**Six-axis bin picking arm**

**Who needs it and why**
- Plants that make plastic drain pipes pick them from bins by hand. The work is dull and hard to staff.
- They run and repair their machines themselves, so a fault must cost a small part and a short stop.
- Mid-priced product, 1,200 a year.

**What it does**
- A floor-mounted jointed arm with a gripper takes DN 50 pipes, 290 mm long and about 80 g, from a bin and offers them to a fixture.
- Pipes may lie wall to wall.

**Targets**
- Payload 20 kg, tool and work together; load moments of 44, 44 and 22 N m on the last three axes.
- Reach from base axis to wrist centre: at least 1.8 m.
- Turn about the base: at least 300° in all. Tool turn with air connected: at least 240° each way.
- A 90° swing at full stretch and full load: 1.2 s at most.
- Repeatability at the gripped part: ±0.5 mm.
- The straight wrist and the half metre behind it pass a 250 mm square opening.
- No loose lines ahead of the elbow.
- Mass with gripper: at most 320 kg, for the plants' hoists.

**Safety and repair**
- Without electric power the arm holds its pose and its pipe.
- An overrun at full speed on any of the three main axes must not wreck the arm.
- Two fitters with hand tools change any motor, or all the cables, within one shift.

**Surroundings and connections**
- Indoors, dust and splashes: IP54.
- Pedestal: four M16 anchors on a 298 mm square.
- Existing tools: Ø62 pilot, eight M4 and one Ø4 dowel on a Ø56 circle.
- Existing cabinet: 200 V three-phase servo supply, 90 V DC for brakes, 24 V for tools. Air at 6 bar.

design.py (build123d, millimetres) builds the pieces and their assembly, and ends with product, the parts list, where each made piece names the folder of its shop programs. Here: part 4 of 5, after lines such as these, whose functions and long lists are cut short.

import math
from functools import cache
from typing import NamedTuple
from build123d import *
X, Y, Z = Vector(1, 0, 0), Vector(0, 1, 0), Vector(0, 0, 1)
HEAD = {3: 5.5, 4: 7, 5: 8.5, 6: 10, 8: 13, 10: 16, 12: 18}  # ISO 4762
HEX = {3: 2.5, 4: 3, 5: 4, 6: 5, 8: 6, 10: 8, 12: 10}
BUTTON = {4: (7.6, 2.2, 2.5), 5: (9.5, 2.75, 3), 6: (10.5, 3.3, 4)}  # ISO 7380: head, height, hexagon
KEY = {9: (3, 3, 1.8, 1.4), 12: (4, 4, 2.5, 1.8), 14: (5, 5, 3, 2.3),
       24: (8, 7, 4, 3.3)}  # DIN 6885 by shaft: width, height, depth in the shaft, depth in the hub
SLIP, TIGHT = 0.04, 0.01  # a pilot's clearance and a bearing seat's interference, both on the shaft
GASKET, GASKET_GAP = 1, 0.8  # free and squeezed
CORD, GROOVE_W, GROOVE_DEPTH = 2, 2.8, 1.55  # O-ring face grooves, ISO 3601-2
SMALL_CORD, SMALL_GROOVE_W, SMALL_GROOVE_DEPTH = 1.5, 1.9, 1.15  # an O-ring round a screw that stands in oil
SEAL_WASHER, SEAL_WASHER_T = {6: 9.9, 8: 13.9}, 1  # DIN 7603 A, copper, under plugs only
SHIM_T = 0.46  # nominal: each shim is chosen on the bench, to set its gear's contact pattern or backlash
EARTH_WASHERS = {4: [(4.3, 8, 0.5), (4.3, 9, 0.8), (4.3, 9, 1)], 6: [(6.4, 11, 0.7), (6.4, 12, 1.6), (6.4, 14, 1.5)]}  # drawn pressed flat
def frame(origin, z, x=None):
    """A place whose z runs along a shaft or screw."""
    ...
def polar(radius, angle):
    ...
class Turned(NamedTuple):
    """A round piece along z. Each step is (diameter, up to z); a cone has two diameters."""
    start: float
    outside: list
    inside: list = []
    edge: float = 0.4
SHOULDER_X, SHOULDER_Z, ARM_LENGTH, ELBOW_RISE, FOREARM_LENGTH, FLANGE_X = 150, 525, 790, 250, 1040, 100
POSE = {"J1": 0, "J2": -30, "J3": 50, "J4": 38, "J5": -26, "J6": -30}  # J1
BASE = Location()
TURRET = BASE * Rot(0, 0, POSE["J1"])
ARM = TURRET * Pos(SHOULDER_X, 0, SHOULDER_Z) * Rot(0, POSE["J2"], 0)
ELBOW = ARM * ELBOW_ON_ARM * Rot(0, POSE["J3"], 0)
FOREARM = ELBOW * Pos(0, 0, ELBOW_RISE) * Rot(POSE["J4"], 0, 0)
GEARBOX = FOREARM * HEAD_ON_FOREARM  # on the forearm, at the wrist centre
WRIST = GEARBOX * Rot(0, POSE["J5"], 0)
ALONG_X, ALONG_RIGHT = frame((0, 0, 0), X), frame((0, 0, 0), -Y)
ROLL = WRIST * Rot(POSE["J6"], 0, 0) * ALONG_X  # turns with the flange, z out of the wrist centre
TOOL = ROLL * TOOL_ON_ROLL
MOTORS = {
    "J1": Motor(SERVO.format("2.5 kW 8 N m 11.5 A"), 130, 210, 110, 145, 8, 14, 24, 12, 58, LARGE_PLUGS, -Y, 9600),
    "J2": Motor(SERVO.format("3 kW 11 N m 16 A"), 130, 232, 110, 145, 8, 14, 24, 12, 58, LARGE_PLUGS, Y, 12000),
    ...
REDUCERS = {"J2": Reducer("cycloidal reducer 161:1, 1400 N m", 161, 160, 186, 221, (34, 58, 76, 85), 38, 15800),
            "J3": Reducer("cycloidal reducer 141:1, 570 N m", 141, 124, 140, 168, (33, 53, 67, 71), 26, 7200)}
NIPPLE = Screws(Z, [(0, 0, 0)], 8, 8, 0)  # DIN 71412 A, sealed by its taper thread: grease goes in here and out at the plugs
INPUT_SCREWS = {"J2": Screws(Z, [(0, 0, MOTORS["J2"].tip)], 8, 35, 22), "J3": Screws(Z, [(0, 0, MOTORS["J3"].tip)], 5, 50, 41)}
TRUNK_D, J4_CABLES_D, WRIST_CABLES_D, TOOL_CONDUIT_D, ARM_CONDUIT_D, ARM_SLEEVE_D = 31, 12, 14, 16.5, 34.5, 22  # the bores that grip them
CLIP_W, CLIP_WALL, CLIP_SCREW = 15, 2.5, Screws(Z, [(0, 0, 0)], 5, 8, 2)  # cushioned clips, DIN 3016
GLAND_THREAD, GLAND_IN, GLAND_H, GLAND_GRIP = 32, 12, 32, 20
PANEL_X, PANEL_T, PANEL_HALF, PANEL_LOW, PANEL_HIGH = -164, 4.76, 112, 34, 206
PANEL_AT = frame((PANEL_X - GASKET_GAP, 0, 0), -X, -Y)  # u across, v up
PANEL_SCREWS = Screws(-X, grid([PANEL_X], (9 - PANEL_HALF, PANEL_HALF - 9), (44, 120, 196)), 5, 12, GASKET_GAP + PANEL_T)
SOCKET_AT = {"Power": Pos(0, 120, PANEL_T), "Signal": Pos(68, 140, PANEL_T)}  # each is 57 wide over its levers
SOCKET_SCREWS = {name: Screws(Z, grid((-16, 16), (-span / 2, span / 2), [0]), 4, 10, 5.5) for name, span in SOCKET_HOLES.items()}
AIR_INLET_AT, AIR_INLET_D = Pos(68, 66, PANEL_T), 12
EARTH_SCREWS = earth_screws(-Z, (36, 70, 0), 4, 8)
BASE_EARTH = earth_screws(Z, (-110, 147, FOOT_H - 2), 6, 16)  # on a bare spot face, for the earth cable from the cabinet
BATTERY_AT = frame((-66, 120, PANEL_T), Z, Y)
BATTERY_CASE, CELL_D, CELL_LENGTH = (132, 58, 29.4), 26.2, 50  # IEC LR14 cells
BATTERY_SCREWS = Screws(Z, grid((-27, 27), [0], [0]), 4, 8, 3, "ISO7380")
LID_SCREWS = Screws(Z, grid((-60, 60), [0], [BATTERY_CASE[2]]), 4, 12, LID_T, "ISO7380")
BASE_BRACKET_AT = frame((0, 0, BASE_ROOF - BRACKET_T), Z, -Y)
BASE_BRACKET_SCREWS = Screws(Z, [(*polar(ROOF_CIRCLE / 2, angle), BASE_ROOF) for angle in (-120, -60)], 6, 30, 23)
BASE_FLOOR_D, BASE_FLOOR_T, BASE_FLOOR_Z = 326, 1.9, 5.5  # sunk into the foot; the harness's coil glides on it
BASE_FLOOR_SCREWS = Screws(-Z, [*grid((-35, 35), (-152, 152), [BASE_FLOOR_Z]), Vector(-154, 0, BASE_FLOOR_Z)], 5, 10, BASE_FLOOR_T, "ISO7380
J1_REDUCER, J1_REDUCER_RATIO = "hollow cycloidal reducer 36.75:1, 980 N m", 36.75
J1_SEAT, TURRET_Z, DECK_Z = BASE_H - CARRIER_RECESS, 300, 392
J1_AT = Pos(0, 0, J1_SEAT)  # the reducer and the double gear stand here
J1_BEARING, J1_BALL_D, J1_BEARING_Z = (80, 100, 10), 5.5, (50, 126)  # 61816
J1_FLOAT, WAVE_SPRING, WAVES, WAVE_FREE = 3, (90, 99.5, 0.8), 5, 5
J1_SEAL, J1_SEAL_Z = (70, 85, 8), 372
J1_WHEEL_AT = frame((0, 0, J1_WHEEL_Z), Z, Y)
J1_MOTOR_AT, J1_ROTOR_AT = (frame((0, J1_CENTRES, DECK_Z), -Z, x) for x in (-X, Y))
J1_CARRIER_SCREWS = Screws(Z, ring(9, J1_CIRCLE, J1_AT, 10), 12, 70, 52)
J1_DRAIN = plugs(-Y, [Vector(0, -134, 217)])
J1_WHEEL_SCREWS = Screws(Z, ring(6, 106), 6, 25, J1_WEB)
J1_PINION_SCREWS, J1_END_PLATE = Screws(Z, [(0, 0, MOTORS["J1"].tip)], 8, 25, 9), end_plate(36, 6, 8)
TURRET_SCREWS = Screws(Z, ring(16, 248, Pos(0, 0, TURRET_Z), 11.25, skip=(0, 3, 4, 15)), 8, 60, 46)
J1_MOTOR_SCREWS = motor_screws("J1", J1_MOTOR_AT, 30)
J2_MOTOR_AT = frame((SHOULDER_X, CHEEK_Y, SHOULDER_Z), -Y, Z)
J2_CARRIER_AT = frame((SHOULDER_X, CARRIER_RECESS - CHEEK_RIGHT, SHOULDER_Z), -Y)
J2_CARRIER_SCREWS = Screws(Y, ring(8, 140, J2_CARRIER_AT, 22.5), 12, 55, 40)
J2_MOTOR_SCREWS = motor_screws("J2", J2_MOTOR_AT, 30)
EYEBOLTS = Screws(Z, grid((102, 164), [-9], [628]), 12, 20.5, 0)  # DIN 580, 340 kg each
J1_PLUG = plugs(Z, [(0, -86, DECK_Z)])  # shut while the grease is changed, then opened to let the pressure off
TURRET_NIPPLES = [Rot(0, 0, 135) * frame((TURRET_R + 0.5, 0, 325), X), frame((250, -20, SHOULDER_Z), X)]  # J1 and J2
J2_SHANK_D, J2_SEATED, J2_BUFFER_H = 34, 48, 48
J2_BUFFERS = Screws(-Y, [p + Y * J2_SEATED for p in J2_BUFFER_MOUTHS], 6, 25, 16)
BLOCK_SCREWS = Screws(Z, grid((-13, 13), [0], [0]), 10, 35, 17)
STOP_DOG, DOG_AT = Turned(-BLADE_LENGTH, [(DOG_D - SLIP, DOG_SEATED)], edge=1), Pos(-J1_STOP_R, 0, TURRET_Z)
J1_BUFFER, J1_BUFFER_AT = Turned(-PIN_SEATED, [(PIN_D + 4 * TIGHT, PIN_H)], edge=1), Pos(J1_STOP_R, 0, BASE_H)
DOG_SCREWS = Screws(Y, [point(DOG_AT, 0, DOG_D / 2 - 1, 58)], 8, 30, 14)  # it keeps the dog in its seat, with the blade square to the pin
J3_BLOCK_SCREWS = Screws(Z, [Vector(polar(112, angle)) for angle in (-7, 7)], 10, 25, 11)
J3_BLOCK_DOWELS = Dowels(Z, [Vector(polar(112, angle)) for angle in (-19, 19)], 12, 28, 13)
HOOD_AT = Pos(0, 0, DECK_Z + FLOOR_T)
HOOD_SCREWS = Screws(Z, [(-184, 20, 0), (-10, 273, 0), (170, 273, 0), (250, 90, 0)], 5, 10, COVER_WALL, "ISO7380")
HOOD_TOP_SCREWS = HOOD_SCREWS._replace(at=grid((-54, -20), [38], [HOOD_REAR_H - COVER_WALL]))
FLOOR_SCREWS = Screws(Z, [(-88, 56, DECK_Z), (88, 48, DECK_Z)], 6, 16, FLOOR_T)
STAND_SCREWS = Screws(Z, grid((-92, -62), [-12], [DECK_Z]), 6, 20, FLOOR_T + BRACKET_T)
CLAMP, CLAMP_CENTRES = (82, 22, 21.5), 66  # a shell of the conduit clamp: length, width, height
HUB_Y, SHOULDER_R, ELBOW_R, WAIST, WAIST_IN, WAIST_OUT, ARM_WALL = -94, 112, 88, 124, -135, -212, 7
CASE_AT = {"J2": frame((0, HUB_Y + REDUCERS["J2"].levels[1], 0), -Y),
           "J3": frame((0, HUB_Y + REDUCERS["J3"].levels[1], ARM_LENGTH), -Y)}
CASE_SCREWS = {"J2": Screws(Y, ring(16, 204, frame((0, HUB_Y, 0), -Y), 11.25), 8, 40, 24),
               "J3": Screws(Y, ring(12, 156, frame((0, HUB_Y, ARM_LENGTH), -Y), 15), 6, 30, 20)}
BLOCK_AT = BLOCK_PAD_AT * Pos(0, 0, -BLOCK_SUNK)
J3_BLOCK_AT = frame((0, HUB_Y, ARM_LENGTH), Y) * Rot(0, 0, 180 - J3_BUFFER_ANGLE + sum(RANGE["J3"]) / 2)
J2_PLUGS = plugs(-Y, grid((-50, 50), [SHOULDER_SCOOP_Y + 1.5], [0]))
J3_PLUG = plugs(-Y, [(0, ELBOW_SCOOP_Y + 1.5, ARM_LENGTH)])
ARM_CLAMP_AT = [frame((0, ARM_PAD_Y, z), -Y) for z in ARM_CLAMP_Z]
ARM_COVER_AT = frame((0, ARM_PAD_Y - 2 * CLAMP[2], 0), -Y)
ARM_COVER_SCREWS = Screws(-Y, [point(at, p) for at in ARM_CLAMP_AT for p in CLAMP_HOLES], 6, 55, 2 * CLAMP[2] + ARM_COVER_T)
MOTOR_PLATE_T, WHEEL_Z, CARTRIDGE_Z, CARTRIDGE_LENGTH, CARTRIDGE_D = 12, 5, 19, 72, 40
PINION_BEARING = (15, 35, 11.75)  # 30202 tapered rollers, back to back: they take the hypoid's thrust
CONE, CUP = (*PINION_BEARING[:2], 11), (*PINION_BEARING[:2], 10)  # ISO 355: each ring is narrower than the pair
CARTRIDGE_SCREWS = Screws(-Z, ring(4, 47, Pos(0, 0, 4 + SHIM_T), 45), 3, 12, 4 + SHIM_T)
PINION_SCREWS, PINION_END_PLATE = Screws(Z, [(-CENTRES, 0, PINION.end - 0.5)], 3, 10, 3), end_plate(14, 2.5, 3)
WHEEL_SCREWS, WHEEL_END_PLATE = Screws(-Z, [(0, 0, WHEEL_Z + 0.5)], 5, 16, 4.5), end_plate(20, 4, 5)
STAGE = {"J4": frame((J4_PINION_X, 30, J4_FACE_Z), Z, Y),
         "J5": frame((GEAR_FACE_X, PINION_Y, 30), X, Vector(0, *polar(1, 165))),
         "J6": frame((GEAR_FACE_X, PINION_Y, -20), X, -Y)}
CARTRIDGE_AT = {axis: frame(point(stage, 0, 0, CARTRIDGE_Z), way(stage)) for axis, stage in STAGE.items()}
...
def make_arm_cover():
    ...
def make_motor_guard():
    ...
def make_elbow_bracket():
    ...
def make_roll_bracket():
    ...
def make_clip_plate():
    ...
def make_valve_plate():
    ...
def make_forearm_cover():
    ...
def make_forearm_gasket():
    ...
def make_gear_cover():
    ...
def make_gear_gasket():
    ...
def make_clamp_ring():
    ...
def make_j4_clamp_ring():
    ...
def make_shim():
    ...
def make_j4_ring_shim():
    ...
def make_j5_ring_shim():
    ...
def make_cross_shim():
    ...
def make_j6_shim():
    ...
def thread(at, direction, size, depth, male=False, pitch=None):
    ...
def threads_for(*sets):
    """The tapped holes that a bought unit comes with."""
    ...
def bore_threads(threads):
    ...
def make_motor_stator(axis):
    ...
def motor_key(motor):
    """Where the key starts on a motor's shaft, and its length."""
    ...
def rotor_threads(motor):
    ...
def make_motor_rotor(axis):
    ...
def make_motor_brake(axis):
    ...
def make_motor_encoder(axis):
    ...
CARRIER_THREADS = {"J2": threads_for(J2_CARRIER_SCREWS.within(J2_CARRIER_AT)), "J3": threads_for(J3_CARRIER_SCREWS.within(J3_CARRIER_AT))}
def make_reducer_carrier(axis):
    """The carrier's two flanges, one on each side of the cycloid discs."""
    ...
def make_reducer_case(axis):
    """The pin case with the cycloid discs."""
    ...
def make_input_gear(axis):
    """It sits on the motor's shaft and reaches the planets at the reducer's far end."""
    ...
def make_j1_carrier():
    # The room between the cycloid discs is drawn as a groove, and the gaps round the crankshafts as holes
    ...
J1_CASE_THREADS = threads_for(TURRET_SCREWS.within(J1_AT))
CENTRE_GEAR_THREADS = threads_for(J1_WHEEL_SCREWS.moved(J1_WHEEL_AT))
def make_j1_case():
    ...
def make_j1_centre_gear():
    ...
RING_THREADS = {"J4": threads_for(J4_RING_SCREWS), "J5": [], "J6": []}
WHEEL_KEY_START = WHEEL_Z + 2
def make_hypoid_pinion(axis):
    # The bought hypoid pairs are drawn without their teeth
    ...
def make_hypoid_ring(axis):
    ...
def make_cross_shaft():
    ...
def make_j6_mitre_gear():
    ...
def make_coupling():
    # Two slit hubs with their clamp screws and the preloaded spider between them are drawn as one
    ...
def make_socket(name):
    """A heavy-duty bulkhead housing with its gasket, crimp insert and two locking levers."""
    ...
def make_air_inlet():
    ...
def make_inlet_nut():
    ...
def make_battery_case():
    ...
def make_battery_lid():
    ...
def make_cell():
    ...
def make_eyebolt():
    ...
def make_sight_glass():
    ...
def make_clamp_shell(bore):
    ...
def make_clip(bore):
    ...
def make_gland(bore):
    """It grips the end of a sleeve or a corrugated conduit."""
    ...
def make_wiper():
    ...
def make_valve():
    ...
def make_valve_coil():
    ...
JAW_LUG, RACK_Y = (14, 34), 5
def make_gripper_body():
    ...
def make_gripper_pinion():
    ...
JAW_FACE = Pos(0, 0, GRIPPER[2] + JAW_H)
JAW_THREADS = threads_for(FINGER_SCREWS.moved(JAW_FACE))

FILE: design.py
@cache
def make_gripper_jaw():
    height = GRIPPER[2]
    with BuildPart() as jaw:
        block((JAW_LUG[0], 52), (-12, 12), (height + 0.05, height + JAW_H), 1)
        block(JAW_LUG, (-8, 8), (height - 12, height + 1))
        block(JAW_LUG, (-12, 12), (height - 18, height - 12))
        block(JAW_LUG, (RACK_Y, 8), (height - 24, height - 18))
        block((-STROKE - 2, JAW_LUG[0]), (RACK_Y, 8), (height - 24, height - 19))  # rack
        machine(FINGER_DOWELS.moved(JAW_FACE).seats())
        bore_threads(JAW_THREADS)
    return jaw.part


def make_pipe():
    half = PIPE_LENGTH / 2
    return turned(Turned(-half, [(PIPE_D, half - 48), (54, half - 20), (62, half - 8), (56, half)], [(PIPE_D - 3.6, half - 45), (PIPE_D + 0.4, half)]))


# ================================================================ standard parts
@cache
def make_screw(standard, size, length):
    head, height, hexagon = BUTTON[size] if standard == "ISO7380" else (HEAD[size], size, HEX[size])
    r, tip = size / 2, min(0.12 * size, 0.6)
    crown = ([(head / 2, 0.15 * height), (0.4 * head, 0.7 * height, height), (0.2 * head, height)] if standard == "ISO7380"
             else [(head / 2, 0.9 * height), (head / 2 - 0.1 * height, height)])
    with BuildPart() as screw:
        add(spun([(0, -length), (r - tip, -length), (r, tip - length), (r, 0), (head / 2, 0), *crown, (0, height)]))
        with BuildSketch(Plane.XY.offset(height)):
            RegularPolygon(hexagon / 2, 6, major_radius=False)
        extrude(amount=-0.55 * height, mode=Mode.SUBTRACT)
    return screw.part


@cache
def make_bearing_ring(sizes, outer):
    bore, outside, width = sizes
    split = bore + 0.32 * (outside - bore)
    return turned(Turned(0, [(outside if outer else split, width)], [(split + 0.2 if outer else bore, width)], 0.3))


@cache
def make_centre_bearing_ring(outer):
    """The balls, which hold the outer ring by its raceway, are one bead on the inner ring"""
    bore, outside, width = J1_BEARING
    with BuildPart() as bearing_ring:
        add(make_bearing_ring(J1_BEARING, outer))
        with Locations((0, 0, width / 2)):
            Torus((bore + outside) / 4, J1_BALL_D / 2 + outer * SLIP, mode=Mode.SUBTRACT if outer else Mode.ADD)
    return bearing_ring.part


@cache
def make_lip_seal(sizes):
    bore, outside, width = (sizes[0] / 2, sizes[1] / 2, sizes[2])
    wall = (outside - bore) / 4
    return spun([(bore + wall / 2, 0), (outside - 0.3, 0), (outside, 0.3), (outside, width - 0.3), (outside - 0.3, width), (outside - wall, width),
                 (outside - wall, width / 3), (bore + 1.5 * wall, width / 3), (bore + 1.5 * wall, 0.85 * width), (bore, 0.85 * width), (bore, 0.6 * width)])


@cache
def make_o_ring(bore, cord=CORD):
    with BuildPart() as seal:
        Torus((bore + cord) / 2, cord / 2)
    return seal.part


def make_laid_o_ring(outline):
    """An O-ring as it lies in a track."""
    path = sketch(outline).wire()
    with BuildPart() as seal:
        with BuildSketch(Plane(path @ 0, z_dir=path % 0)):
            Circle(CORD / 2)
        sweep(path=path)
    return seal.part


@cache
def make_nipple():
    with BuildPart() as nipple:
        with BuildSketch():
            RegularPolygon(4.5, 6, major_radius=False)
        extrude(amount=3)
        add(spun([(0, -NIPPLE.length), (4, -NIPPLE.length), (4, 1), (2.4, 5), (3.5, 8, 2), (2, 10), (0, 10)]))
    return nipple.part


@cache
def make_key(shaft, length):
    width, height, depth, _ = KEY[shaft]
    with BuildPart() as key:
        with BuildSketch(Plane((shaft / 2 - depth, 0, length / 2), Z, X)):
            SlotOverall(length, width)
        extrude(amount=height)
    return key.part


@cache
def make_washer(bore, outside, thickness):
    return turned(Turned(0, [(outside, thickness)], [(bore, thickness)], 0))


def make_wave_spring():
    """As it is squeezed, with its crests a little into what they press on."""
    bore, outside, thickness = WAVE_SPRING
    middle, count = (J1_FLOAT - thickness) / 2, 12 * WAVES
    rims = [Edge.make_spline([Vector(*polar(d / 2, 360 * k / count), z + middle + (middle + 0.15) * math.cos(2 * math.pi * WAVES * k / count))
                              for k in range(count)], periodic=True, parameters=list(range(count + 1)))
            for d, z in ((bore, 0), (outside, 0), (outside, thickness), (bore, thickness))]
    with BuildPart() as spring:
        add(Solid(Shell([Face.make_surface_from_curves(a, b) for a, b in zip(rims, rims[1:] + rims[:1])])))
    return spring.part


@cache
def make_dowel(d, length):
    return turned(Turned(0, [(d, length)], edge=d / 10))


# ================================================================ where the small parts go
WRIST_AXES = ("J4", "J5", "J6")
CARRIED_BY = {"J1": TURRET, "J2": TURRET, "J3": ELBOW, "J4": ELBOW, "J5": GEARBOX, "J6": GEARBOX}
STAGES = {axis: CARRIED_BY[axis] * STAGE[axis] for axis in WRIST_AXES}
PINIONS = {axis: CARRIED_BY[axis] * ROTOR_AT[axis] for axis in WRIST_AXES}
STATORS = {axis: CARRIED_BY[axis] * at for axis, at in {"J1": J1_MOTOR_AT, "J2": J2_MOTOR_AT, "J3": J3_MOTOR_AT, **WRIST_MOTOR_AT}.items()}
ROTORS = {**STATORS, "J1": TURRET * J1_ROTOR_AT, **{axis: Location(STATORS[axis].position, at.orientation) for axis, at in PINIONS.items()}}
CARTRIDGES = [CARRIED_BY[axis] * at for axis, at in CARTRIDGE_AT.items()]
J4_LINE, J5_FIXED, J5_TURNING, J6_FIXED = ELBOW * J4_AT, GEARBOX * ALONG_RIGHT, WRIST * ALONG_RIGHT, WRIST * ALONG_X
SPINDLE_AT = FOREARM * ALONG_X
CROSS_AT = J5_TURNING * Rot(0, 0, 180 / MITRE.teeth - POSE["J6"])
JAWS = [TOOL * Rot(0, 0, angle) for angle in (0, 180)]
ELBOW_CLAMP = ELBOW * ELBOW_BRACKET_AT * ELBOW_CLAMP_AT
CLAMPS = [at * Pos(0, 0, CLAMP[2]) for at in (TURRET * EXIT_AT, ARM * ARM_CLAMP_AT[0], ARM * ARM_CLAMP_AT[1], ELBOW_CLAMP)]
CLIPS = [BASE_BRACKET_AT * BASE_CLIP_AT, TURRET * CABLE_STAND_AT * TURRET_CLIP_AT, J4_LINE * ROLL_BRACKET_AT * ROLL_CLIPS_AT[0],
         GEARBOX * CLIP_PLATE_AT * FOREARM_CLIP_AT, J4_LINE * ROLL_BRACKET_AT * ROLL_CLIPS_AT[1], ELBOW * ELBOW_CLIP_AT, ELBOW * J4_CLIP_AT]
SHAFT_BEARINGS = [PINIONS["J5"] * Pos(0, 0, z) for z in (-SHAFT_BEARING[2], J5_MOTOR_Z + STAND_BEARING_Z)]
PINION_BEARINGS = [at * end for at in CARTRIDGES for end in (Location(), frame((0, 0, CARTRIDGE_LENGTH), -Z))]  # on each cone's back face
ROLLER_BEARINGS = [J5_FIXED * Pos(0, 0, J5_BEARING_Y), J6_FIXED * Pos(0, 0, J6_BEARING_X)]
LIP_SEALS = [J4_LINE * Pos(0, 0, J4_SEAL_X[0]), J5_FIXED * Pos(0, 0, INNER_Y), J6_FIXED * frame((0, 0, J6_CAP.outside[0][1]), -Z)]
IN_GROOVE, SQUEEZED = Pos(0, 0, CORD / 2 - GROOVE_DEPTH), Pos(0, 0, -(GASKET + GASKET_GAP) / 2)
OVER = Rot(180, 0, 0)
O_RINGS = {52: [STATORS["J4"], STATORS["J6"]], 75: [J1_AT * OVER],
           82: [ELBOW * J3_CARRIER_AT * OVER, STATORS["J3"]],
           90: [J5_TURNING * Pos(0, 0, WRIST_DISC[1])], 96: [J6_FIXED * Pos(0, 0, J6_CAP.start)],
           112: [J1_AT * OVER, STATORS["J1"], STATORS["J2"], TURRET * J2_CARRIER_AT * OVER], 160: [J1_AT * OVER],
           141: [ARM * frame((0, HUB_Y, ARM_LENGTH), -Y)], 170: [J4_LINE * Pos(0, 0, ROLL_FROM)],
           187: [ARM * frame((0, HUB_Y, 0), -Y)], 226: [Pos(0, 0, TURRET_Z)]}

SCREWS = {  # each set of screws, and the frames in which it stands
    "Panel screw": (PANEL_SCREWS, BASE), **{f"{name} socket screw": (SOCKET_SCREWS[name], PANEL_AT * at) for name, at in SOCKET_AT.items()},
    "Base bracket screw": (BASE_BRACKET_SCREWS, BASE), "Clip screw": (CLIP_SCREW, *CLIPS), "Cover top screw": (HOOD_TOP_SCREWS, TURRET * HOOD_AT),
    "J4 clamp screw": (J4_CLAMP_SCREWS, J4_LINE), "Band screw": (BAND_SCREWS, GEARBOX), "Clip plate screw": (CLIP_PLATE_SCREWS, GEARBOX * CLIP_PLATE_AT),
    "Earth screw": (EARTH_SCREWS, PANEL_AT), "Base earth screw": (BASE_EARTH, BASE), "Blanking screw": (BLANKING_SCREWS, FOREARM),
    "Battery screw": (BATTERY_SCREWS, PANEL_AT * BATTERY_AT), "Base floor screw": (BASE_FLOOR_SCREWS, BASE),
    "Lid screw": (LID_SCREWS, PANEL_AT * BATTERY_AT), "J1 carrier screw": (J1_CARRIER_SCREWS, BASE),
    "J1 wheel screw": (J1_WHEEL_SCREWS, J1_AT * J1_WHEEL_AT), "J1 pinion screw": (J1_PINION_SCREWS, ROTORS["J1"]),
    "Turret screw": (TURRET_SCREWS, TURRET), "J1 motor screw": (J1_MOTOR_SCREWS, TURRET), "J1 grease plug": (J1_PLUG, TURRET),
    "J1 drain plug": (J1_DRAIN, BASE), "Dog screw": (DOG_SCREWS, TURRET), "J2 buffer screw": (J2_BUFFERS, TURRET),
    "Floor screw": (FLOOR_SCREWS, TURRET), "Cable stand screw": (STAND_SCREWS, TURRET), "Exit clamp screw": (EXIT_SCREWS, TURRET * EXIT_AT),

    "Turret cover screw": (HOOD_SCREWS, TURRET * HOOD_AT), "J2 carrier screw": (J2_CARRIER_SCREWS, TURRET),
    "J2 motor screw": (J2_MOTOR_SCREWS, TURRET), "J2 input screw": (INPUT_SCREWS["J2"], ROTORS["J2"]),
    "J2 case screw": (CASE_SCREWS["J2"], ARM), "J3 case screw": (CASE_SCREWS["J3"], ARM),
    "J2 grease plug": (J2_PLUGS, ARM), "J3 grease plug": (J3_PLUG, ARM), "Stop block screw": (BLOCK_SCREWS, ARM * BLOCK_AT),
    "J3 block screw": (J3_BLOCK_SCREWS, ARM * J3_BLOCK_AT),
    "Arm cover screw": (ARM_COVER_SCREWS, ARM), "J3 carrier screw": (J3_CARRIER_SCREWS, ELBOW), "J3 motor screw": (J3_MOTOR_SCREWS, ELBOW),
    "J3 input screw": (INPUT_SCREWS["J3"], ROTORS["J3"]), "J3 buffer screw": (J3_BUFFER_SCREW, ELBOW * J3_BUFFER_AT),
    "Bracket screw": (BRACKET_SCREWS, J4_LINE * ROLL_BRACKET_AT),
    "Elbow bracket screw": (ELBOW_BRACKET_SCREWS, ELBOW * ELBOW_BRACKET_AT), "Elbow clamp screw": (EXIT_SCREWS, ELBOW_CLAMP),
    "Elbow cover screw": (ELBOW_COVER_SCREWS, ELBOW * ELBOW_COVER_AT), "J4 cover screw": (J4_COVER_SCREWS, J4_LINE),
    "J4 oil plug": (J4_PLUGS, J4_LINE), "J4 ring screw": (J4_RING_SCREWS, SPINDLE_AT), "J4 plate screw": (J4_PLATE_SCREWS, ELBOW),
    "Guard screw": (GUARD_SCREWS, ELBOW), "Valve plate screw": (VALVE_PLATE_SCREWS, ELBOW), "Valve screw": (VALVE_SCREWS, ELBOW * VALVE_AT),
    "Cartridge screw": (CARTRIDGE_SCREWS, *CARTRIDGES), "Pinion screw": (PINION_SCREWS, *STAGES.values()),
    "Wheel screw": (WHEEL_SCREWS, *STAGES.values()),
    **{f"{axis} motor screw": (WRIST_MOTOR_SCREWS[axis], CARRIED_BY[axis]) for axis in WRIST_AXES},
    "Forearm screw": (FOREARM_SCREWS, SPINDLE_AT), "Forearm cover screw": (HATCH_SCREWS, FOREARM), "Housing screw": (HOUSING_SCREWS, GEARBOX),
    "Wrist plate screw": (WRIST_PLATE_SCREWS, GEARBOX), "Motor stand screw": (MOTOR_STAND_SCREWS, GEARBOX * STAND_AT),
    "Gear cover screw": (GEAR_COVER_SCREWS, GEARBOX), "Wrist oil plug": (OIL_PLUGS, GEARBOX * GEAR_COVER_AT),
    "Clamp ring screw": (CLAMP_RING_SCREWS, J5_FIXED), "J5 hub screw": (J5_HUB_SCREWS, J5_TURNING), "J5 ring screw": (J5_RING_SCREWS, J5_TURNING),
    "Cross shaft screw": (CROSS_SCREWS, CROSS_AT), "J6 cap screw": (J6_CAP_SCREWS, J6_FIXED), "Flange screw": (FLANGE_SCREWS, ROLL),
    "Adapter screw": (ADAPTER_SCREWS, TOOL), "Tool plate screw": (TOOL_PLATE_SCREWS, TOOL),
    "Gripper screw": (GRIPPER_SCREWS, TOOL * GRIPPER_AT), "Finger screw": (FINGER_SCREWS, *[at * FINGER_AT for at in JAWS])}
DOWELS = {"J3 block dowel": (J3_BLOCK_DOWELS, ARM * J3_BLOCK_AT),
          "Sleeve dowel": (J4_SLEEVE_DOWELS, J4_LINE), "J4 plate dowel": (J4_PLATE_DOWELS, ELBOW), "Forearm dowel": (FOREARM_DOWELS, SPINDLE_AT),
          "J5 ring dowel": (J5_RING_DOWELS, J5_TURNING), "Stand dowel": (STAND_DOWELS, GEARBOX * STAND_AT),
          "Flange dowel": (FLANGE_DOWELS, ROLL), "Gripper dowel": (GRIPPER_DOWELS, TOOL), "Finger dowel": (FINGER_DOWELS, *[at * FINGER_AT for at in JAWS])}


def pinned(name):
    """The copies of a set of dowels."""
    dowels, *frames = DOWELS[name]
    return [at * frame(p, dowels.out) * Pos(0, 0, -dowels.seated) * make_dowel(dowels.d, dowels.length) for at in frames for p in dowels.at]


def screwed(name):
    """The copies of a set of screws."""
    screws, *frames = SCREWS[name]
    return [at * frame(seat, screws.out) * make_screw(screws.standard, screws.size, screws.length) for at in frames for seat in screws.seats()]


def under(name, lift=0):
    """The places on the tapped face under a set of screws."""
    screws, *frames = SCREWS[name]
    return [at * frame(p, screws.out) * Pos(0, 0, lift) for at in frames for p in screws.at]


def washers(name):
    screws = SCREWS[name][0]
    sizes = screws.washer or (screws.size + 0.2, SEAL_WASHER[screws.size], SEAL_WASHER_T)
    return [at * make_washer(*sizes) for at in under(name, screws.grip - sizes[2])]


def earth_washers(name, layer):
    pile = EARTH_WASHERS[SCREWS[name][0].size]
    return [at * make_washer(*pile[layer]) for at in under(name, sum(thickness for *_, thickness in pile[:layer]))]


def o_rings(bore):
    return [at * IN_GROOVE * make_o_ring(bore) for at in O_RINGS[bore]]


def screw_o_rings(screws, place, out):
    return [place * frame(p, out) * Pos(0, 0, SMALL_CORD / 2 - SMALL_GROOVE_DEPTH) * make_o_ring(screws.size, SMALL_CORD) for p in screws.at]


def on_motor_shaft(axis):
    start, length = motor_key(MOTORS[axis])
    return ROTORS[axis] * Pos(0, 0, start) * make_key(MOTORS[axis].shaft, length)


if __name__ == "__main__":
    assembly = Compound(children=[
        BASE * make_base(),  # Base-1
        PANEL_AT * make_connector_panel(),  # Connector panel-1
        PANEL_AT * SQUEEZED * make_panel_gasket(),  # Panel gasket-1
        PANEL_AT * SOCKET_AT["Power"] * make_socket("Power"),  # Power socket-1
        PANEL_AT * SOCKET_AT["Signal"] * make_socket("Signal"),  # Signal socket-1
        PANEL_AT * AIR_INLET_AT * make_air_inlet(),  # Air inlet-1
        PANEL_AT * AIR_INLET_AT * frame((0, 0, -PANEL_T), -Z) * make_inlet_nut(),  # Inlet nut-1
        *earth_washers("Earth screw", 0),  # Earth contact washer
        *earth_washers("Earth screw", 1),  # Earth washer
        *earth_washers("Earth screw", 2),  # Earth spring washer
        *earth_washers("Base earth screw", 0),  # Base earth contact washer
        *earth_washers("Base earth screw", 1),  # Base earth washer
        *earth_washers("Base earth screw", 2),  # Base earth spring washer
        PANEL_AT * BATTERY_AT * make_battery_case(),  # Battery case-1
        PANEL_AT * BATTERY_AT * make_battery_lid(),  # Battery lid-1
        *[PANEL_AT * BATTERY_AT * frame(((k - 1.5) * (CELL_D + 0.2), 0, 3 + CELL_D / 2), Y * (-1) ** k) * make_cell() for k in range(4)],  # Cell
        Pos(0, 0, BASE_FLOOR_Z - BASE_FLOOR_T) * make_base_floor(),  # Base floor-1
        BASE_BRACKET_AT * make_base_bracket(),  # Base bracket-1
        *[at * make_clip(TRUNK_D) for at in CLIPS[:2]],  # Trunk clip
        *[at * make_clip(WRIST_CABLES_D) for at in CLIPS[2:4]],  # Cable clip
        CLIPS[4] * make_clip(TOOL_CONDUIT_D),  # Conduit clip-1
        J1_AT * make_cable_tube(),  # Cable tube-1
        J1_AT * make_j1_carrier(),  # J1 reducer carrier-1
        TURRET * J1_AT * make_j1_case(),  # J1 reducer case-1
        J1_AT * make_j1_centre_gear(),  # J1 centre gear-1
        J1_AT * J1_WHEEL_AT * make_j1_wheel(),  # J1 wheel-1
        *[J1_AT * Pos(0, 0, z) * make_centre_bearing_ring(False) for z in J1_BEARING_Z],  # Centre bearing inner
        *[J1_AT * Pos(0, 0, z) * make_centre_bearing_ring(True) for z in J1_BEARING_Z],  # Centre bearing outer
        J1_AT * Pos(0, 0, J1_BEARING_Z[1] + J1_BEARING[2]) * make_wave_spring(),  # Centre wave spring-1
        Pos(0, 0, J1_SEAL_Z + J1_SEAL[2]) * OVER * make_lip_seal(J1_SEAL),  # Tube seal-1
        ROTORS["J1"] * Pos(0, 0, MOTORS["J1"].shoulder) * make_j1_pinion(),  # J1 pinion-1
        *[at * make_j1_end_plate() for at in under("J1 pinion screw", 3)],  # J1 end plate
        TURRET * make_turret(),  # Turret-1
        TURRET * DOG_AT * make_stop_dog(),  # Stop dog-1
        J1_BUFFER_AT * make_j1_buffer(),  # J1 buffer-1
        *[at * make_j2_buffer() for at in under("J2 buffer screw", J2_SEATED)],  # J2 buffer
        ELBOW * J3_BUFFER_AT * make_buffer(),  # Buffer-1
        *[TURRET * Pos(p) * make_eyebolt() for p in EYEBOLTS.at],  # Eyebolt
        *[at * make_nipple() for at in (*[TURRET * at for at in TURRET_NIPPLES], ELBOW * J3_NIPPLE)],  # Grease nipple
        TURRET * FLOOR_AT * make_cover_floor(),  # Cover floor-1
        TURRET * CABLE_STAND_AT * make_cable_stand(),  # Cable stand-1
        TURRET * HOOD_AT * make_turret_cover(),  # Turret cover-1
        *[at * Rot(0, turn, 0) * make_clamp_shell(ARM_CONDUIT_D) for at in CLAMPS[:2] for turn in (0, 180)],  # Clamp shell
        *[at * Rot(0, turn, 0) * make_clamp_shell(ARM_SLEEVE_D) for at in CLAMPS[2:] for turn in (0, 180)],  # Upper clamp shell
        TURRET * J2_CARRIER_AT * make_reducer_carrier("J2"),  # J2 reducer carrier-1
        ARM * CASE_AT["J2"] * make_reducer_case("J2"),  # J2 reducer case-1
        ROTORS["J2"] * make_input_gear("J2"),  # J2 input gear-1
        ARM * make_lower_arm(),  # Lower arm-1
        ARM * BLOCK_AT * make_stop_block(),  # Stop block-1
        ARM * J3_BLOCK_AT * make_j3_stop_block(),  # J3 stop block-1
        ARM * ARM_COVER_AT * make_arm_cover(),  # Arm cover-1
        ARM * CASE_AT["J3"] * make_reducer_case("J3"),  # J3 reducer case-1
        ELBOW * J3_CARRIER_AT * make_reducer_carrier("J3"),  # J3 reducer carrier-1
        ROTORS["J3"] * make_input_gear("J3"),  # J3 input gear-1
        ELBOW * make_elbow_housing(),  # Elbow housing-1
        ELBOW * ELBOW_COVER_AT * make_elbow_cover(),  # Elbow cover-1
        ELBOW * ELBOW_BRACKET_AT * make_elbow_bracket(),  # Elbow bracket-1
        CLIPS[5] * make_clip(ARM_SLEEVE_D),  # Elbow clip-1
        CLIPS[6] * make_clip(J4_CABLES_D),  # J4 clip-1
        *washers("J3 carrier screw"),  # J3 carrier screw washer
        ELBOW * VALVE_PLATE_AT * make_valve_plate(),  # Valve plate-1
        ELBOW * VALVE_AT * make_valve(),  # Valve-1
        ELBOW * VALVE_AT * make_valve_coil(),  # Valve coil-1
        J4_LINE * make_j4_cover(),  # J4 cover-1
        J4_LINE * ROLL_BRACKET_AT * make_roll_bracket(),  # Roll bracket-1
        SPINDLE_AT * make_j4_spindle(),  # J4 spindle-1
        J4_LINE * Pos(0, 0, J4_BEARING_X) * make_bearing_ring(J4_BEARING, False),  # J4 bearing inner-1
        J4_LINE * Pos(0, 0, J4_BEARING_X) * make_bearing_ring(J4_BEARING, True),  # J4 bearing outer-1
        J4_LINE * make_j4_bearing_sleeve(),  # J4 bearing sleeve-1
        J4_LINE * J4_CLAMP_AT * make_j4_clamp_ring(),  # J4 clamp ring-1
        SPINDLE_AT * make_seal_sleeve(),  # Seal sleeve-1
        SPINDLE_AT * Pos(0, 0, J4_BEARING_END + GROOVE_W / 2) * make_o_ring(LIP_SEAL[0]),  # Sleeve O-ring-1
        J4_LINE * frame((0, 0, J4_SEAL_X[1] + NOSE_SEAL[2]), -Z) * make_lip_seal(NOSE_SEAL),  # Nose seal-1
        *[at * make_lip_seal(LIP_SEAL) for at in LIP_SEALS],  # Lip seal
        ELBOW * J4_PLATE_AT * make_j4_motor_plate(),  # J4 motor plate-1
        *pinned("J4 plate dowel"),  # J4 plate dowel
        ELBOW * GUARD_AT * make_motor_guard(),  # Motor guard-1
        SPINDLE_AT * make_hypoid_ring("J4"),  # J4 hypoid ring-1
        J5_TURNING * make_hypoid_ring("J5"),  # J5 hypoid ring-1
        CROSS_AT * make_hypoid_ring("J6"),  # J6 hypoid ring-1
        STAGES["J4"] * make_hypoid_pinion("J4"),  # J4 hypoid pinion-1
        STAGES["J5"] * make_hypoid_pinion("J5"),  # J5 hypoid pinion-1
        STAGES["J6"] * make_hypoid_pinion("J6"),  # J6 hypoid pinion-1
        *[at * make_pinion_cartridge() for at in CARTRIDGES],  # Pinion cartridge
        *[at * Pos(0, 0, 4) * make_shim() for at in CARTRIDGES],  # Shim
        SPINDLE_AT * Pos(0, 0, RING_SEAT["J4"]) * make_j4_ring_shim(),  # J4 ring shim-1
        J5_TURNING * Pos(0, 0, RING_SEAT["J5"]) * make_j5_ring_shim(),  # J5 ring shim-1
        *[CROSS_AT * Pos(0, 0, y) * make_cross_shim() for y in (CROSS_BEARING_Y[0] - SHIM_T, RING_SEAT["J6"])],  # Cross shim
        J6_FIXED * Pos(0, 0, J6_SHIM_X) * make_j6_shim(),  # J6 shim-1
        *[at * Pos(0, 0, CONE[2]) * make_pinion_spacer() for at in CARTRIDGES],  # Pinion spacer
        *[at * make_bearing_ring(CONE, False) for at in PINION_BEARINGS],  # Pinion bearing inner
        *[at * Pos(0, 0, PINION_BEARING[2] - CUP[2]) * make_bearing_ring(CUP, True) for at in PINION_BEARINGS],  # Pinion bearing outer
        *[at * Pos(0, 0, WHEEL_Z) * make_wrist_wheel() for at in STAGES.values()],  # Wrist wheel
        *[at * Pos(0, 0, WHEEL_KEY_START) * make_key(12, KEY_LENGTH) for at in STAGES.values()],  # Wheel key
        *[at * make_wheel_end_plate() for at in under("Wheel screw", 0.5)],  # Wheel end plate
        *[at * make_wrist_pinion() for at in PINIONS.values()],  # Wrist pinion
        *[at * make_pinion_end_plate() for at in under("Pinion screw", 0.5)],  # Pinion end plate
        *[at * Pos(0, 0, KEY_9_START) * make_key(9, KEY_LENGTH) for at in PINIONS.values()],  # Pinion key
        on_motor_shaft("J5"),  # Pinion key-4
        PINIONS["J5"] * Pos(0, 0, DRIVE_SHAFT.start + 2) * make_key(9, KEY_LENGTH),  # Pinion key-5
        *[on_motor_shaft(axis) for axis in ("J1", "J2")],  # Motor key
        on_motor_shaft("J3"),  # J3 key-1
        FOREARM * make_forearm(),  # Forearm-1
        SPINDLE_AT * make_guide_tube(),  # Guide tube-1
        SPINDLE_AT * make_wiper(),  # Wiper-1
        FOREARM * HATCH_AT * make_forearm_cover(),  # Forearm cover-1
        FOREARM * HATCH_AT * SQUEEZED * make_forearm_gasket(),  # Forearm gasket-1
        GEARBOX * WRIST_PLATE_AT * make_wrist_motor_plate(),  # Wrist motor plate-1
        *[GEARBOX * frame(p + X * DOWEL_DEPTH, -X) * make_dowel(DOWEL_D, 30) for p in BAND_DOWELS],  # Housing dowel
        GEARBOX * STAND_AT * make_motor_stand(),  # Motor stand-1
        GEARBOX * CLIP_PLATE_AT * make_clip_plate(),  # Clip plate-1
        ROTORS["J5"] * make_coupling(),  # Coupling-1
        PINIONS["J5"] * make_drive_shaft(),  # Drive shaft-1
        *[at * make_bearing_ring(SHAFT_BEARING, False) for at in SHAFT_BEARINGS],  # Shaft bearing inner
        *[at * make_bearing_ring(SHAFT_BEARING, True) for at in SHAFT_BEARINGS],  # Shaft bearing outer
        PINIONS["J5"] * Pos(0, 0, -SHAFT_BEARING[2] - SHAFT_SEAL[2] - 1) * make_lip_seal(SHAFT_SEAL),  # Shaft seal-1
        GEARBOX * make_gear_housing(),  # Gear housing-1
        GEARBOX * GEAR_COVER_AT * make_gear_cover(),  # Gear cover-1
        GEARBOX * GEAR_COVER_AT * Pos(*SIGHT_GLASS.at) * make_sight_glass(),  # Sight glass-1
        GEARBOX * GEAR_COVER_AT * SQUEEZED * make_gear_gasket(),  # Gear gasket-1
        *[at * make_bearing_ring(ROLLER_BEARING, False) for at in ROLLER_BEARINGS],  # Roller bearing inner
        *[at * make_bearing_ring(ROLLER_BEARING, True) for at in ROLLER_BEARINGS],  # Roller bearing outer

        J5_FIXED * Pos(0, 0, J5_BEARING_Y + ROLLER_BEARING[2]) * make_clamp_ring(),  # Clamp ring-1
        J5_TURNING * make_j5_hub(),  # J5 hub-1
        CROSS_AT * make_cross_shaft(),  # Cross shaft-1
        *[CROSS_AT * Pos(0, 0, y) * make_bearing_ring(CROSS_BEARING, False) for y in CROSS_BEARING_Y],  # Cross bearing inner
        *[CROSS_AT * Pos(0, 0, y) * make_bearing_ring(CROSS_BEARING, True) for y in CROSS_BEARING_Y],  # Cross bearing outer
        CROSS_AT * Pos(0, 0, CROSS_BEARING_Y[0] + CROSS_BEARING[2]) * make_cross_spacer(),  # Cross spacer-1
        *[at * make_cross_end_plate() for at in under("Cross shaft screw", 0.5)],  # Cross end plate
        WRIST * make_wrist_body(),  # Wrist body-1
        J6_FIXED * Pos(0, 0, J6_SEAL_X) * make_lip_seal(J6_SEAL),  # Flange seal-1
        J6_FIXED * make_j6_cap(),  # J6 cap-1
        ROLL * make_j6_mitre_gear(),  # J6 mitre gear-1
        ROLL * make_flange(),  # Flange-1
        TOOL * Pos(*TOOL_DOWEL) * Pos(0, 0, -6) * make_dowel(4, 12),  # Tool dowel-1
        TOOL * make_tool_adapter(),  # Tool adapter-1
        TOOL * OVER * make_gland(TOOL_CONDUIT_D),  # Tool gland-1
        TOOL * GRIPPER_AT * make_tool_plate(),  # Tool plate-1
        TOOL * GRIPPER_AT * make_gripper_body(),  # Gripper body-1
        TOOL * GRIPPER_AT * make_gripper_pinion(),  # Gripper pinion-1
        JAWS[0] * GRIPPER_AT * make_gripper_jaw(),  # Gripper jaw-1
        JAWS[1] * GRIPPER_AT * make_gripper_jaw(),  # Second jaw-1
        *[at * FINGER_AT * make_finger() for at in JAWS],  # Finger
        TOOL * FINGER_AT * frame((0, 0, PIPE_Z), Y) * make_pipe(),  # Pipe-1
        STATORS["J1"] * make_motor_stator("J1"),  # J1 motor-1
        ROTORS["J1"] * make_motor_rotor("J1"),  # J1 rotor-1
        STATORS["J1"] * make_motor_brake("J1"),  # J1 brake-1
        STATORS["J1"] * make_motor_encoder("J1"),  # J1 encoder-1
        STATORS["J2"] * make_motor_stator("J2"),  # J2 motor-1
        ROTORS["J2"] * make_motor_rotor("J2"),  # J2 rotor-1
        STATORS["J2"] * make_motor_brake("J2"),  # J2 brake-1
        STATORS["J2"] * make_motor_encoder("J2"),  # J2 encoder-1
        STATORS["J3"] * make_motor_stator("J3"),  # J3 motor-1
        ROTORS["J3"] * make_motor_rotor("J3"),  # J3 rotor-1
        STATORS["J3"] * make_motor_brake("J3"),  # J3 brake-1
        STATORS["J3"] * make_motor_encoder("J3"),  # J3 encoder-1
        STATORS["J4"] * make_motor_stator("J4"),  # J4 motor-1
        ROTORS["J4"] * make_motor_rotor("J4"),  # J4 rotor-1
        STATORS["J4"] * make_motor_brake("J4"),  # J4 brake-1
        STATORS["J4"] * make_motor_encoder("J4"),  # J4 encoder-1
        STATORS["J5"] * make_motor_stator("J5"),  # J5 motor-1
        ROTORS["J5"] * make_motor_rotor("J5"),  # J5 rotor-1
        STATORS["J5"] * make_motor_brake("J5"),  # J5 brake-1
        STATORS["J5"] * make_motor_encoder("J5"),  # J5 encoder-1
        STATORS["J6"] * make_motor_stator("J6"),  # J6 motor-1
        ROTORS["J6"] * make_motor_rotor("J6"),  # J6 rotor-1
        STATORS["J6"] * make_motor_brake("J6"),  # J6 brake-1
        STATORS["J6"] * make_motor_encoder("J6"),  # J6 encoder-1
        *o_rings(52),  # O-ring 52
        *o_rings(75),  # O-ring 75
        *o_rings(82),  # O-ring 82
        *o_rings(90),  # O-ring 90
        *o_rings(96),  # O-ring 96
        *o_rings(112),  # O-ring 112
        *o_rings(141),  # O-ring 141
        *o_rings(160),  # O-ring 160
        *o_rings(170),  # O-ring 170
        *o_rings(187),  # O-ring 187
        *o_rings(226),  # O-ring 226
        ELBOW * J4_PLATE_AT * IN_GROOVE * make_laid_o_ring(J4_TRACK),  # J4 plate O-ring-1
        GEARBOX * WRIST_PLATE_AT * IN_GROOVE * make_laid_o_ring(WRIST_TRACK),  # Wrist plate O-ring-1
        *washers("J1 grease plug"),  # J1 grease plug washer
        *washers("J1 drain plug"),  # J1 drain plug washer
        *washers("J2 grease plug"),  # J2 grease plug washer
        *washers("J3 grease plug"),  # J3 grease plug washer
        *washers("J4 oil plug"),  # J4 oil plug washer
        *washers("Wrist oil plug"),  # Wrist oil plug washer
        *screw_o_rings(WET_STAND_SCREWS, GEARBOX * STAND_AT, Z),  # Stand O-ring
        *screw_o_rings(FLANGE_SCREWS, ROLL, -Z),  # Flange O-ring
        *pinned("J3 block dowel"),  # J3 block dowel
        *pinned("Sleeve dowel"),  # Sleeve dowel
        *pinned("Forearm dowel"),  # Forearm dowel
        *pinned("J5 ring dowel"),  # J5 ring dowel
        *pinned("Stand dowel"),  # Stand dowel
        *pinned("Flange dowel"),  # Flange dowel
        *pinned("Gripper dowel"),  # Gripper dowel
        *pinned("Finger dowel"),  # Finger dowel
        *screwed("Base earth screw"),  # Base earth screw
        *screwed("Blanking screw"),  # Blanking screw
        *screwed("Panel screw"),  # Panel screw
        *screwed("Power socket screw"),  # Power socket screw
        *screwed("Signal socket screw"),  # Signal socket screw
        *screwed("Base floor screw"),  # Base floor screw
        *screwed("Base bracket screw"),  # Base bracket screw
        *screwed("Clip screw"),  # Clip screw
        *screwed("Clip plate screw"),  # Clip plate screw
        *screwed("Cover top screw"),  # Cover top screw
        *screwed("J4 clamp screw"),  # J4 clamp screw
        *screwed("Band screw"),  # Band screw
        *screwed("Earth screw"),  # Earth screw
        *screwed("Battery screw"),  # Battery screw
        *screwed("Lid screw"),  # Lid screw
        *screwed("J1 carrier screw"),  # J1 carrier screw
        *screwed("J1 wheel screw"),  # J1 wheel screw
        *screwed("J1 pinion screw"),  # J1 pinion screw
        *screwed("Turret screw"),  # Turret screw
        *screwed("J1 motor screw"),  # J1 motor screw
        *screwed("J1 grease plug"),  # J1 grease plug
        *screwed("J1 drain plug"),  # J1 drain plug
        *screwed("Dog screw"),  # Dog screw
        *screwed("J2 buffer screw"),  # J2 buffer screw
        *screwed("Floor screw"),  # Floor screw
        *screwed("Cable stand screw"),  # Cable stand screw
        *screwed("Exit clamp screw"),  # Exit clamp screw
        *screwed("Turret cover screw"),  # Turret cover screw
        *screwed("J2 carrier screw"),  # J2 carrier screw
        *screwed("J2 motor screw"),  # J2 motor screw
        *screwed("J2 input screw"),  # J2 input screw
        *screwed("J2 case screw"),  # J2 case screw
        *screwed("J3 case screw"),  # J3 case screw
        *screwed("J2 grease plug"),  # J2 grease plug
        *screwed("J3 grease plug"),  # J3 grease plug
        *screwed("Stop block screw"),  # Stop block screw
        *screwed("J3 block screw"),  # J3 block screw
        *screwed("Arm cover screw"),  # Arm cover screw
        *screwed("J3 carrier screw"),  # J3 carrier screw
        *screwed("J3 motor screw"),  # J3 motor screw
        *screwed("J3 input screw"),  # J3 input screw
        *screwed("J3 buffer screw"),  # J3 buffer screw
        *screwed("Bracket screw"),  # Bracket screw
        *screwed("Elbow bracket screw"),  # Elbow bracket screw
        *screwed("Elbow clamp screw"),  # Elbow clamp screw
        *screwed("Elbow cover screw"),  # Elbow cover screw
        *screwed("J4 cover screw"),  # J4 cover screw
        *screwed("J4 oil plug"),  # J4 oil plug
        *screwed("J4 ring screw"),  # J4 ring screw
        *screwed("J4 plate screw"),  # J4 plate screw
        *screwed("Guard screw"),  # Guard screw
        *screwed("Valve plate screw"),  # Valve plate screw
        *screwed("Valve screw"),  # Valve screw
        *screwed("Cartridge screw"),  # Cartridge screw
        *screwed("Pinion screw"),  # Pinion screw
        *screwed("Wheel screw"),  # Wheel screw
        *screwed("J4 motor screw"),  # J4 motor screw
        *screwed("J5 motor screw"),  # J5 motor screw
        *screwed("J6 motor screw"),  # J6 motor screw
        *screwed("Forearm screw"),  # Forearm screw
        *screwed("Forearm cover screw"),  # Forearm cover screw
        *screwed("Housing screw"),  # Housing screw
        *screwed("Wrist plate screw"),  # Wrist plate screw
        *screwed("Motor stand screw"),  # Motor stand screw
        *screwed("Gear cover screw"),  # Gear cover screw
        *screwed("Wrist oil plug"),  # Wrist oil plug
        *screwed("Clamp ring screw"),  # Clamp ring screw
        *screwed("J5 hub screw"),  # J5 hub screw
        *screwed("J5 ring screw"),  # J5 ring screw
        *screwed("Cross shaft screw"),  # Cross shaft screw
        *screwed("J6 cap screw"),  # J6 cap screw
        *screwed("Flange screw"),  # Flange screw
        *screwed("Adapter screw"),  # Adapter screw
        *screwed("Tool plate screw"),  # Tool plate screw
        *screwed("Gripper screw"),  # Gripper screw
        *screwed("Finger screw"),  # Finger screw
    ])

    # ------------------------------------------------------------ names of copies
    def one(*names):
        return [f"{name}-1" for name in names]

    def some(name, *numbers):
        return [f"{name}-{n}" for n in numbers]

    def every(*names, frame_no=None):
        """All copies of these sets of screws or dowels, or those of one of their frames."""
        sets = SCREWS | DOWELS
        return [f"{name}-{k * len(sets[name][0].at) + n + 1}" for name in names for k in range(len(sets[name]) - 1)
                for n in range(len(sets[name][0].at)) if frame_no in (None, k + 1)]

    def washers_of(*names):
        return [copy.replace("-", " washer-") for copy in every(*names)]

    def motor_case(axis):
        return one(f"{axis} motor", f"{axis} brake", f"{axis} encoder")

    def bearing(name, number=1):
        return [f"{name} bearing inner-{number}", f"{name} bearing outer-{number}"]

    def cartridge(n):
        return [f"Pinion cartridge-{n}", f"Shim-{n}", *some("Pinion bearing outer", 2 * n - 1, 2 * n), *every("Cartridge screw", frame_no=n)]

    # ------------------------------------------------------------ pieces
    YELLOW, BLACK = "#e3cf1c paint", "black paint"
    IRON, ALLOY, BILLET, PLATE = "ductile iron", "aluminium A356", "aluminium 6061-T6", "mild steel S235"  # the foundry supplies A356 in temper T6
    GEAR_STEEL, SHAFT_STEEL = "case-hardening steel 16MnCr5", "alloy steel 42CrMo4"
    made = [
        ("cast iron", BLACK, ["Base"]), (IRON, YELLOW, ["Turret", "Lower arm"]),
        (ALLOY, YELLOW, ["Elbow housing", "Forearm", "Gear housing", "Wrist body"]),
        ("ABS", "#e3cf1c plastic", ["Turret cover", "Elbow cover"]), ("PVC", "black plastic", ["Guide tube"]),
        (GEAR_STEEL, "steel", ["J1 wheel", "J1 pinion", "Wrist pinion", "Wrist wheel"]),
        (SHAFT_STEEL, "steel", ["Drive shaft", "J5 hub", "Seal sleeve", "J1 end plate", "Wheel end plate", "Pinion end plate", "Cross end plate"]),
        (SHAFT_STEEL, "blackened steel", ["J4 spindle", "Flange", "Stop dog", "J1 buffer", "J2 buffer", "Buffer"]),
        ("steel C45", "steel", ["Pinion cartridge", "Pinion spacer", "Cross spacer", "Clamp ring", "J4 clamp ring", "J4 bearing sleeve"]),
        ("steel C45", "blackened steel", ["Cable tube", "Stop block", "J3 stop block", "J6 cap"]),
        (BILLET, BLACK, ["J4 cover", "Tool adapter"]), (BILLET, YELLOW, ["J4 motor plate", "Wrist motor plate"]),
        (BILLET, "aluminium", ["Motor stand", "Tool plate", "Finger"]), ("aluminium 5052-H32", YELLOW, ["Forearm cover", "Gear cover"]),
        ("steel DC01", YELLOW, ["Arm cover"]), (PLATE, YELLOW, ["Cover floor", "Motor guard", "Elbow bracket"]),
        (PLATE, BLACK, ["Connector panel", "Base floor", "Base bracket", "Cable stand", "Roll bracket", "Clip plate", "Valve plate"]),
        ("stainless steel 304", "steel", ["Shim", "J4 ring shim", "J5 ring shim", "Cross shim", "J6 shim"]),
        ("rubber NBR", "black rubber", ["Panel gasket", "Forearm gasket", "Gear gasket"])]

    def unit(name, finish, grams, threads=(), material="steel"):
        return {"bought": name, "finish": finish, "material": material, "grams": grams, "threads": list(threads)}

    def seal(sizes, grams):
        return unit("radial shaft seal {}x{}x{} NBR".format(*sizes), "black rubber", grams, material="rubber NBR")

    BATTERY, VALVE_NAME = "battery case for four C cells, 6 V, with lid and 0.5 A resettable fuse", "5/2 solenoid valve G1/8, 24 V 2 W, spring return"
    GRIPPER_NAME = "rack and pinion air cylinder gripper, parallel jaws, 2 x 10 mm stroke, 400 N at 6 bar"
    MITRE_NAME = f"mitre gear set, module {MITRE.module}, {MITRE.teeth} teeth, case hardened, ground and matched"
    GLAND_THREADS = [thread((0, 0, 0), -Z, GLAND_THREAD, GLAND_IN, True)]
    bought = {
        "J1 reducer carrier": unit(J1_REDUCER, "steel", 8500), "J1 reducer case": unit(J1_REDUCER, "blackened steel", 13000, J1_CASE_THREADS),
        "J1 centre gear": unit(J1_REDUCER, "steel", 1700, CENTRE_GEAR_THREADS),
        "Power socket": unit("heavy-duty bulkhead socket 24B, modular, 250 V, 12 pins of 40 A and 24 of 16 A", "grey paint", 340, material="aluminium"),
        "Signal socket": unit("heavy-duty bulkhead socket 10B, 42 pins, screened, 50 V", "grey paint", 150, material="aluminium"),
        "Air inlet": unit("bulkhead push-in fitting M12x1 for 6 mm hose", "nickel", 25, [thread((0, 0, 0), -Z, AIR_INLET_D, 16, True, 1)], "brass"),
        "Inlet nut": {"bought": "ISO4035 M12x1"}, "Earth washer": {"bought": "ISO7089 M4"}, "Base earth washer": {"bought": "ISO7089 M6"},
        **{f"{name} {kind} washer": unit(f"{standard} {EARTH_WASHERS[size][0][0]}", "zinc steel", weight)
           for name, size, weights in (("Earth", 4, (0.1, 0.4)), ("Base earth", 6, (0.3, 1.4)))
           for kind, standard, weight in zip(("contact", "spring"), ("toothed lock washer DIN 6798 A", "conical spring washer DIN 6796"), weights)},
        "Grease nipple": unit("grease nipple DIN 71412 A M8", "zinc steel", 5, [thread((0, 0, 0), -Z, NIPPLE.size, NIPPLE.length, True)]),
        **{f"{name} plate O-ring": unit(f"O-ring {round(sketch(track).wire().length / math.pi) - CORD}x{CORD} NBR", "black rubber", 1, material="rubber NBR")
           for name, track in (("J4", J4_TRACK), ("Wrist", WRIST_TRACK))},
        **{f"{name} washer": unit(f"copper washer DIN 7603 A {s.size}x{round(SEAL_WASHER[s.size])}", "copper", s.size / 12, material="copper")
           for name, (s, *_) in SCREWS.items() if s.sealed},
        "Battery case": unit(BATTERY, "black plastic", 80, threads_for(LID_SCREWS), "ABS"), "Battery lid": unit(BATTERY, "black plastic", 25, material="ABS"),
        "Cell": unit("alkaline C cell LR14 1.5 V", "dark blue paint", 68),
        "Centre wave spring": {**unit("wave spring washer {} x {} x {}, {} waves, {} high free, 340 N at {}".format(*WAVE_SPRING, WAVES, WAVE_FREE, J1_FLOAT),
                                      "steel", 9, material="spring steel"), "flexible": True},
        "Eyebolt": unit("eyebolt DIN 580 M12", "zinc steel", 180, [thread((0, 0, 0), -Z, EYEBOLTS.size, EYEBOLTS.length, True)]),
        "Clamp shell": unit(f"conduit clamp shell, bore {ARM_CONDUIT_D}", "black plastic", 22, material="PP"),
        "Upper clamp shell": unit(f"conduit clamp shell, bore {ARM_SLEEVE_D}", "black plastic", 26, material="PP"),
        **{f"{name} clip": unit(f"rubber-cushioned cable clip DIN 3016, {bore} x {CLIP_W}", "blackened steel", grams)
           for name, bore, grams in (("Trunk", TRUNK_D, 22), ("Elbow", ARM_SLEEVE_D, 18), ("J4", J4_CABLES_D, 9), ("Cable", WRIST_CABLES_D, 12),
                                     ("Conduit", TOOL_CONDUIT_D, 17))},
        "Tool gland": unit("swivel gland for conduit 12, with hose strain relief and M32x1.5 adapter", "black plastic", 24, GLAND_THREADS, "PA6"),
        "Wiper": unit("diaphragm wiper grommet 45 x 17", "black rubber", 10, material="rubber NBR"),
        "Sight glass": unit("oil sight glass M16x1.5 with captive seal", "nickel", 16, [thread((0, 0, 0), -Z, SIGHT_GLASS.size, SIGHT_GLASS.length, True)], "brass"),
        "Coupling": unit("backlash-free jaw coupling 25 x 34, keyed clamp hubs, bores 9, 9 N m", "aluminium", 35, material="aluminium"),
        "Cross shaft": unit(MITRE_NAME, "steel", 640, threads_for(CROSS_SCREWS)), "J6 mitre gear": unit(MITRE_NAME, "steel", 690, threads_for(FLANGE_SCREWS)),
        "Valve": unit(VALVE_NAME, "aluminium", 450, material="aluminium"), "Valve coil": unit(VALVE_NAME, "black plastic", 160, material="PA6"),
        "Gripper body": unit(GRIPPER_NAME, "aluminium", 800, threads_for(GRIPPER_SCREWS), "aluminium"),
        **dict.fromkeys(("Gripper jaw", "Second jaw"), unit(GRIPPER_NAME, "steel", 110, JAW_THREADS)),
        "Gripper pinion": unit(GRIPPER_NAME, "steel", 6),
        "Pipe": {**unit("drain pipe DN 50 x 250", "dark grey plastic", 80, material="PP"), "prop": True},
        "Tube seal": seal(J1_SEAL, 25), "Lip seal": seal(LIP_SEAL, 28), "Nose seal": seal(NOSE_SEAL, 40),
        "Shaft seal": seal(SHAFT_SEAL, 1), "Flange seal": seal(J6_SEAL, 7),
        "Motor key": unit("parallel key DIN 6885 A 8x7x40", "steel", 17), "J3 key": unit("parallel key DIN 6885 A 5x5x18", "steel", 3.3),
        "Wheel key": unit("parallel key DIN 6885 A 4x4x10", "steel", 1.2), "Pinion key": unit("parallel key DIN 6885 A 3x3x10", "steel", 0.7),
        "J3 carrier screw washer": unit("hardened washer 8.4 x 16 x 1.6, 300 HV", "blackened steel", 1.8),
        "Housing dowel": {"bought": "ISO2338 5x30"}, "Tool dowel": {"bought": "ISO2338 4x12"},
        **{f"O-ring {bore}": {"bought": f"ORING {bore}x{CORD}", "material": "rubber NBR"} for bore in O_RINGS},
        **{f"{name} O-ring": {"bought": f"ORING {bore}x{cord}", "material": "rubber NBR"}
           for name, bore, cord in (("Sleeve", LIP_SEAL[0], CORD), ("Stand", WET_STAND_SCREWS.size, SMALL_CORD), ("Flange", FLANGE_SCREWS.size, SMALL_CORD))},
        **{name: {"bought": f"ISO2338 {pins.d}x{pins.length}"} for name, (pins, *_) in DOWELS.items()},
        **{name: {"bought": f"{s.standard} M{s.size}x{s.length}", "finish": "blackened steel"} for name, (s, *_) in SCREWS.items()}}
    for side, share in (("inner", 0.35), ("outer", 0.65)):
        bought |= {f"Centre bearing {side}": unit("thin-section ball bearing 61816, 80x100x10", "steel", 150 * share),
                   f"J4 bearing {side}": unit("crossed roller bearing RB9016, preloaded, 90x130x16", "steel", 750 * share),
                   f"Roller bearing {side}": unit("crossed roller bearing RA8008, 80x96x8", "steel", 110 * share),
                   f"Pinion bearing {side}": unit("tapered roller bearing 30202, 15x35x11.75", "steel", 54 * share),
                   f"Cross bearing {side}": unit("angular contact ball bearing 7904 A5, 20x37x9", "steel", 37 * share),
                   f"Shaft bearing {side}": {"bought": "BEARING 6901"}}
    for axis, m in MOTORS.items():
        bought |= {f"{axis} motor": unit(m.name, BLACK, 0.62 * m.grams), f"{axis} rotor": unit(m.name, "steel", 0.2 * m.grams, rotor_threads(m)),
                   f"{axis} brake": unit(m.name, "steel", 0.14 * m.grams), f"{axis} encoder": unit(m.name, "#c0281e plastic", 0.04 * m.grams, material="PA6")}
    for axis, r in REDUCERS.items():
        bought |= {f"{axis} reducer carrier": unit(r.name, "steel", 0.56 * r.grams, CARRIER_THREADS[axis]),
                   f"{axis} reducer case": unit(r.name, "blackened steel", 0.4 * r.grams), f"{axis} input gear": unit(r.name, "steel", 0.04 * r.grams)}
    for axis, grams in zip(WRIST_AXES, (1250, 540, 180)):
        name = f"hypoid reducer set {HYPOID_RATIO[axis]}:1, lapped pair, ring {max(HYPOID_RING[axis].outside)[0]}"
        bought |= {f"{axis} hypoid ring": unit(name, "steel", grams, RING_THREADS[axis]),
                   f"{axis} hypoid pinion": unit(name, "steel", 165, threads_for(WHEEL_SCREWS))}

    # ------------------------------------------------------------ what moves as one
    flange_o_rings = some("Flange O-ring", *range(1, len(FLANGE_SCREWS.at) + 1))
    bodies = {
        "base": one("Base"),
        "turret": [*one("Turret", "J1 reducer case", "Tube seal", "Stop dog", "Cover floor", "Cable stand", "Turret cover", "J2 reducer carrier",
                        "O-ring 226", "Centre wave spring"), "Centre bearing outer-2", *some("O-ring 112", 2, 3, 4), *some("J2 buffer", 1, 2),
                   *some("Grease nipple", 1, 2), *washers_of("J1 grease plug"), "Trunk clip-2", "Clip screw-2",
                   *some("Eyebolt", 1, 2), *some("Clamp shell", 1, 2), *motor_case("J1"), *motor_case("J2"),
                   *every("Turret screw", "J1 motor screw", "J1 grease plug", "Dog screw", "J2 buffer screw", "Floor screw", "Cable stand screw",
                          "Exit clamp screw", "Turret cover screw", "Cover top screw", "J2 carrier screw", "J2 motor screw")],
        "lower arm": [*one("Lower arm", "J2 reducer case", "J3 reducer case", "Arm cover", "O-ring 187", "O-ring 141", "Stop block", "J3 stop block"),
                      *some("Clamp shell", 3, 4), *some("Upper clamp shell", 1, 2), *every("J3 block dowel", "J3 block screw"),
                      *washers_of("J2 grease plug", "J3 grease plug"),
                      *every("J2 case screw", "J3 case screw", "J2 grease plug", "J3 grease plug", "Stop block screw", "Arm cover screw")],
        "elbow": [*one("Elbow housing", "J3 reducer carrier", "Elbow cover", "Elbow bracket", "Roll bracket", "Valve plate", "Valve", "Valve coil",
                       "J4 cover", "J4 motor plate", "Motor guard", "O-ring 170", "O-ring 52", "J4 plate O-ring", "J4 bearing outer", "J4 clamp ring",
                       "J4 bearing sleeve", "Lip seal", "Nose seal", "Cable clip", "Conduit clip", "Elbow clip", "J4 clip"), "Buffer-1",
                  *some("O-ring 82", 1, 2), *some("Clip screw", 3, 5, 6, 7), *some("Upper clamp shell", 3, 4), *every("Elbow bracket screw", "Elbow clamp screw"),
                  "Grease nipple-3", *washers_of("J4 oil plug", "J3 carrier screw"), *some("J4 plate dowel", 1, 2), *cartridge(1),
                  *motor_case("J3"), *motor_case("J4"),
                  *every("J3 carrier screw", "J3 motor screw", "J3 buffer screw", "Bracket screw", "Elbow cover screw", "J4 cover screw",
                         "Sleeve dowel", "J4 clamp screw", "J4 oil plug", "J4 plate screw", "J4 motor screw", "Guard screw", "Valve plate screw", "Valve screw")],
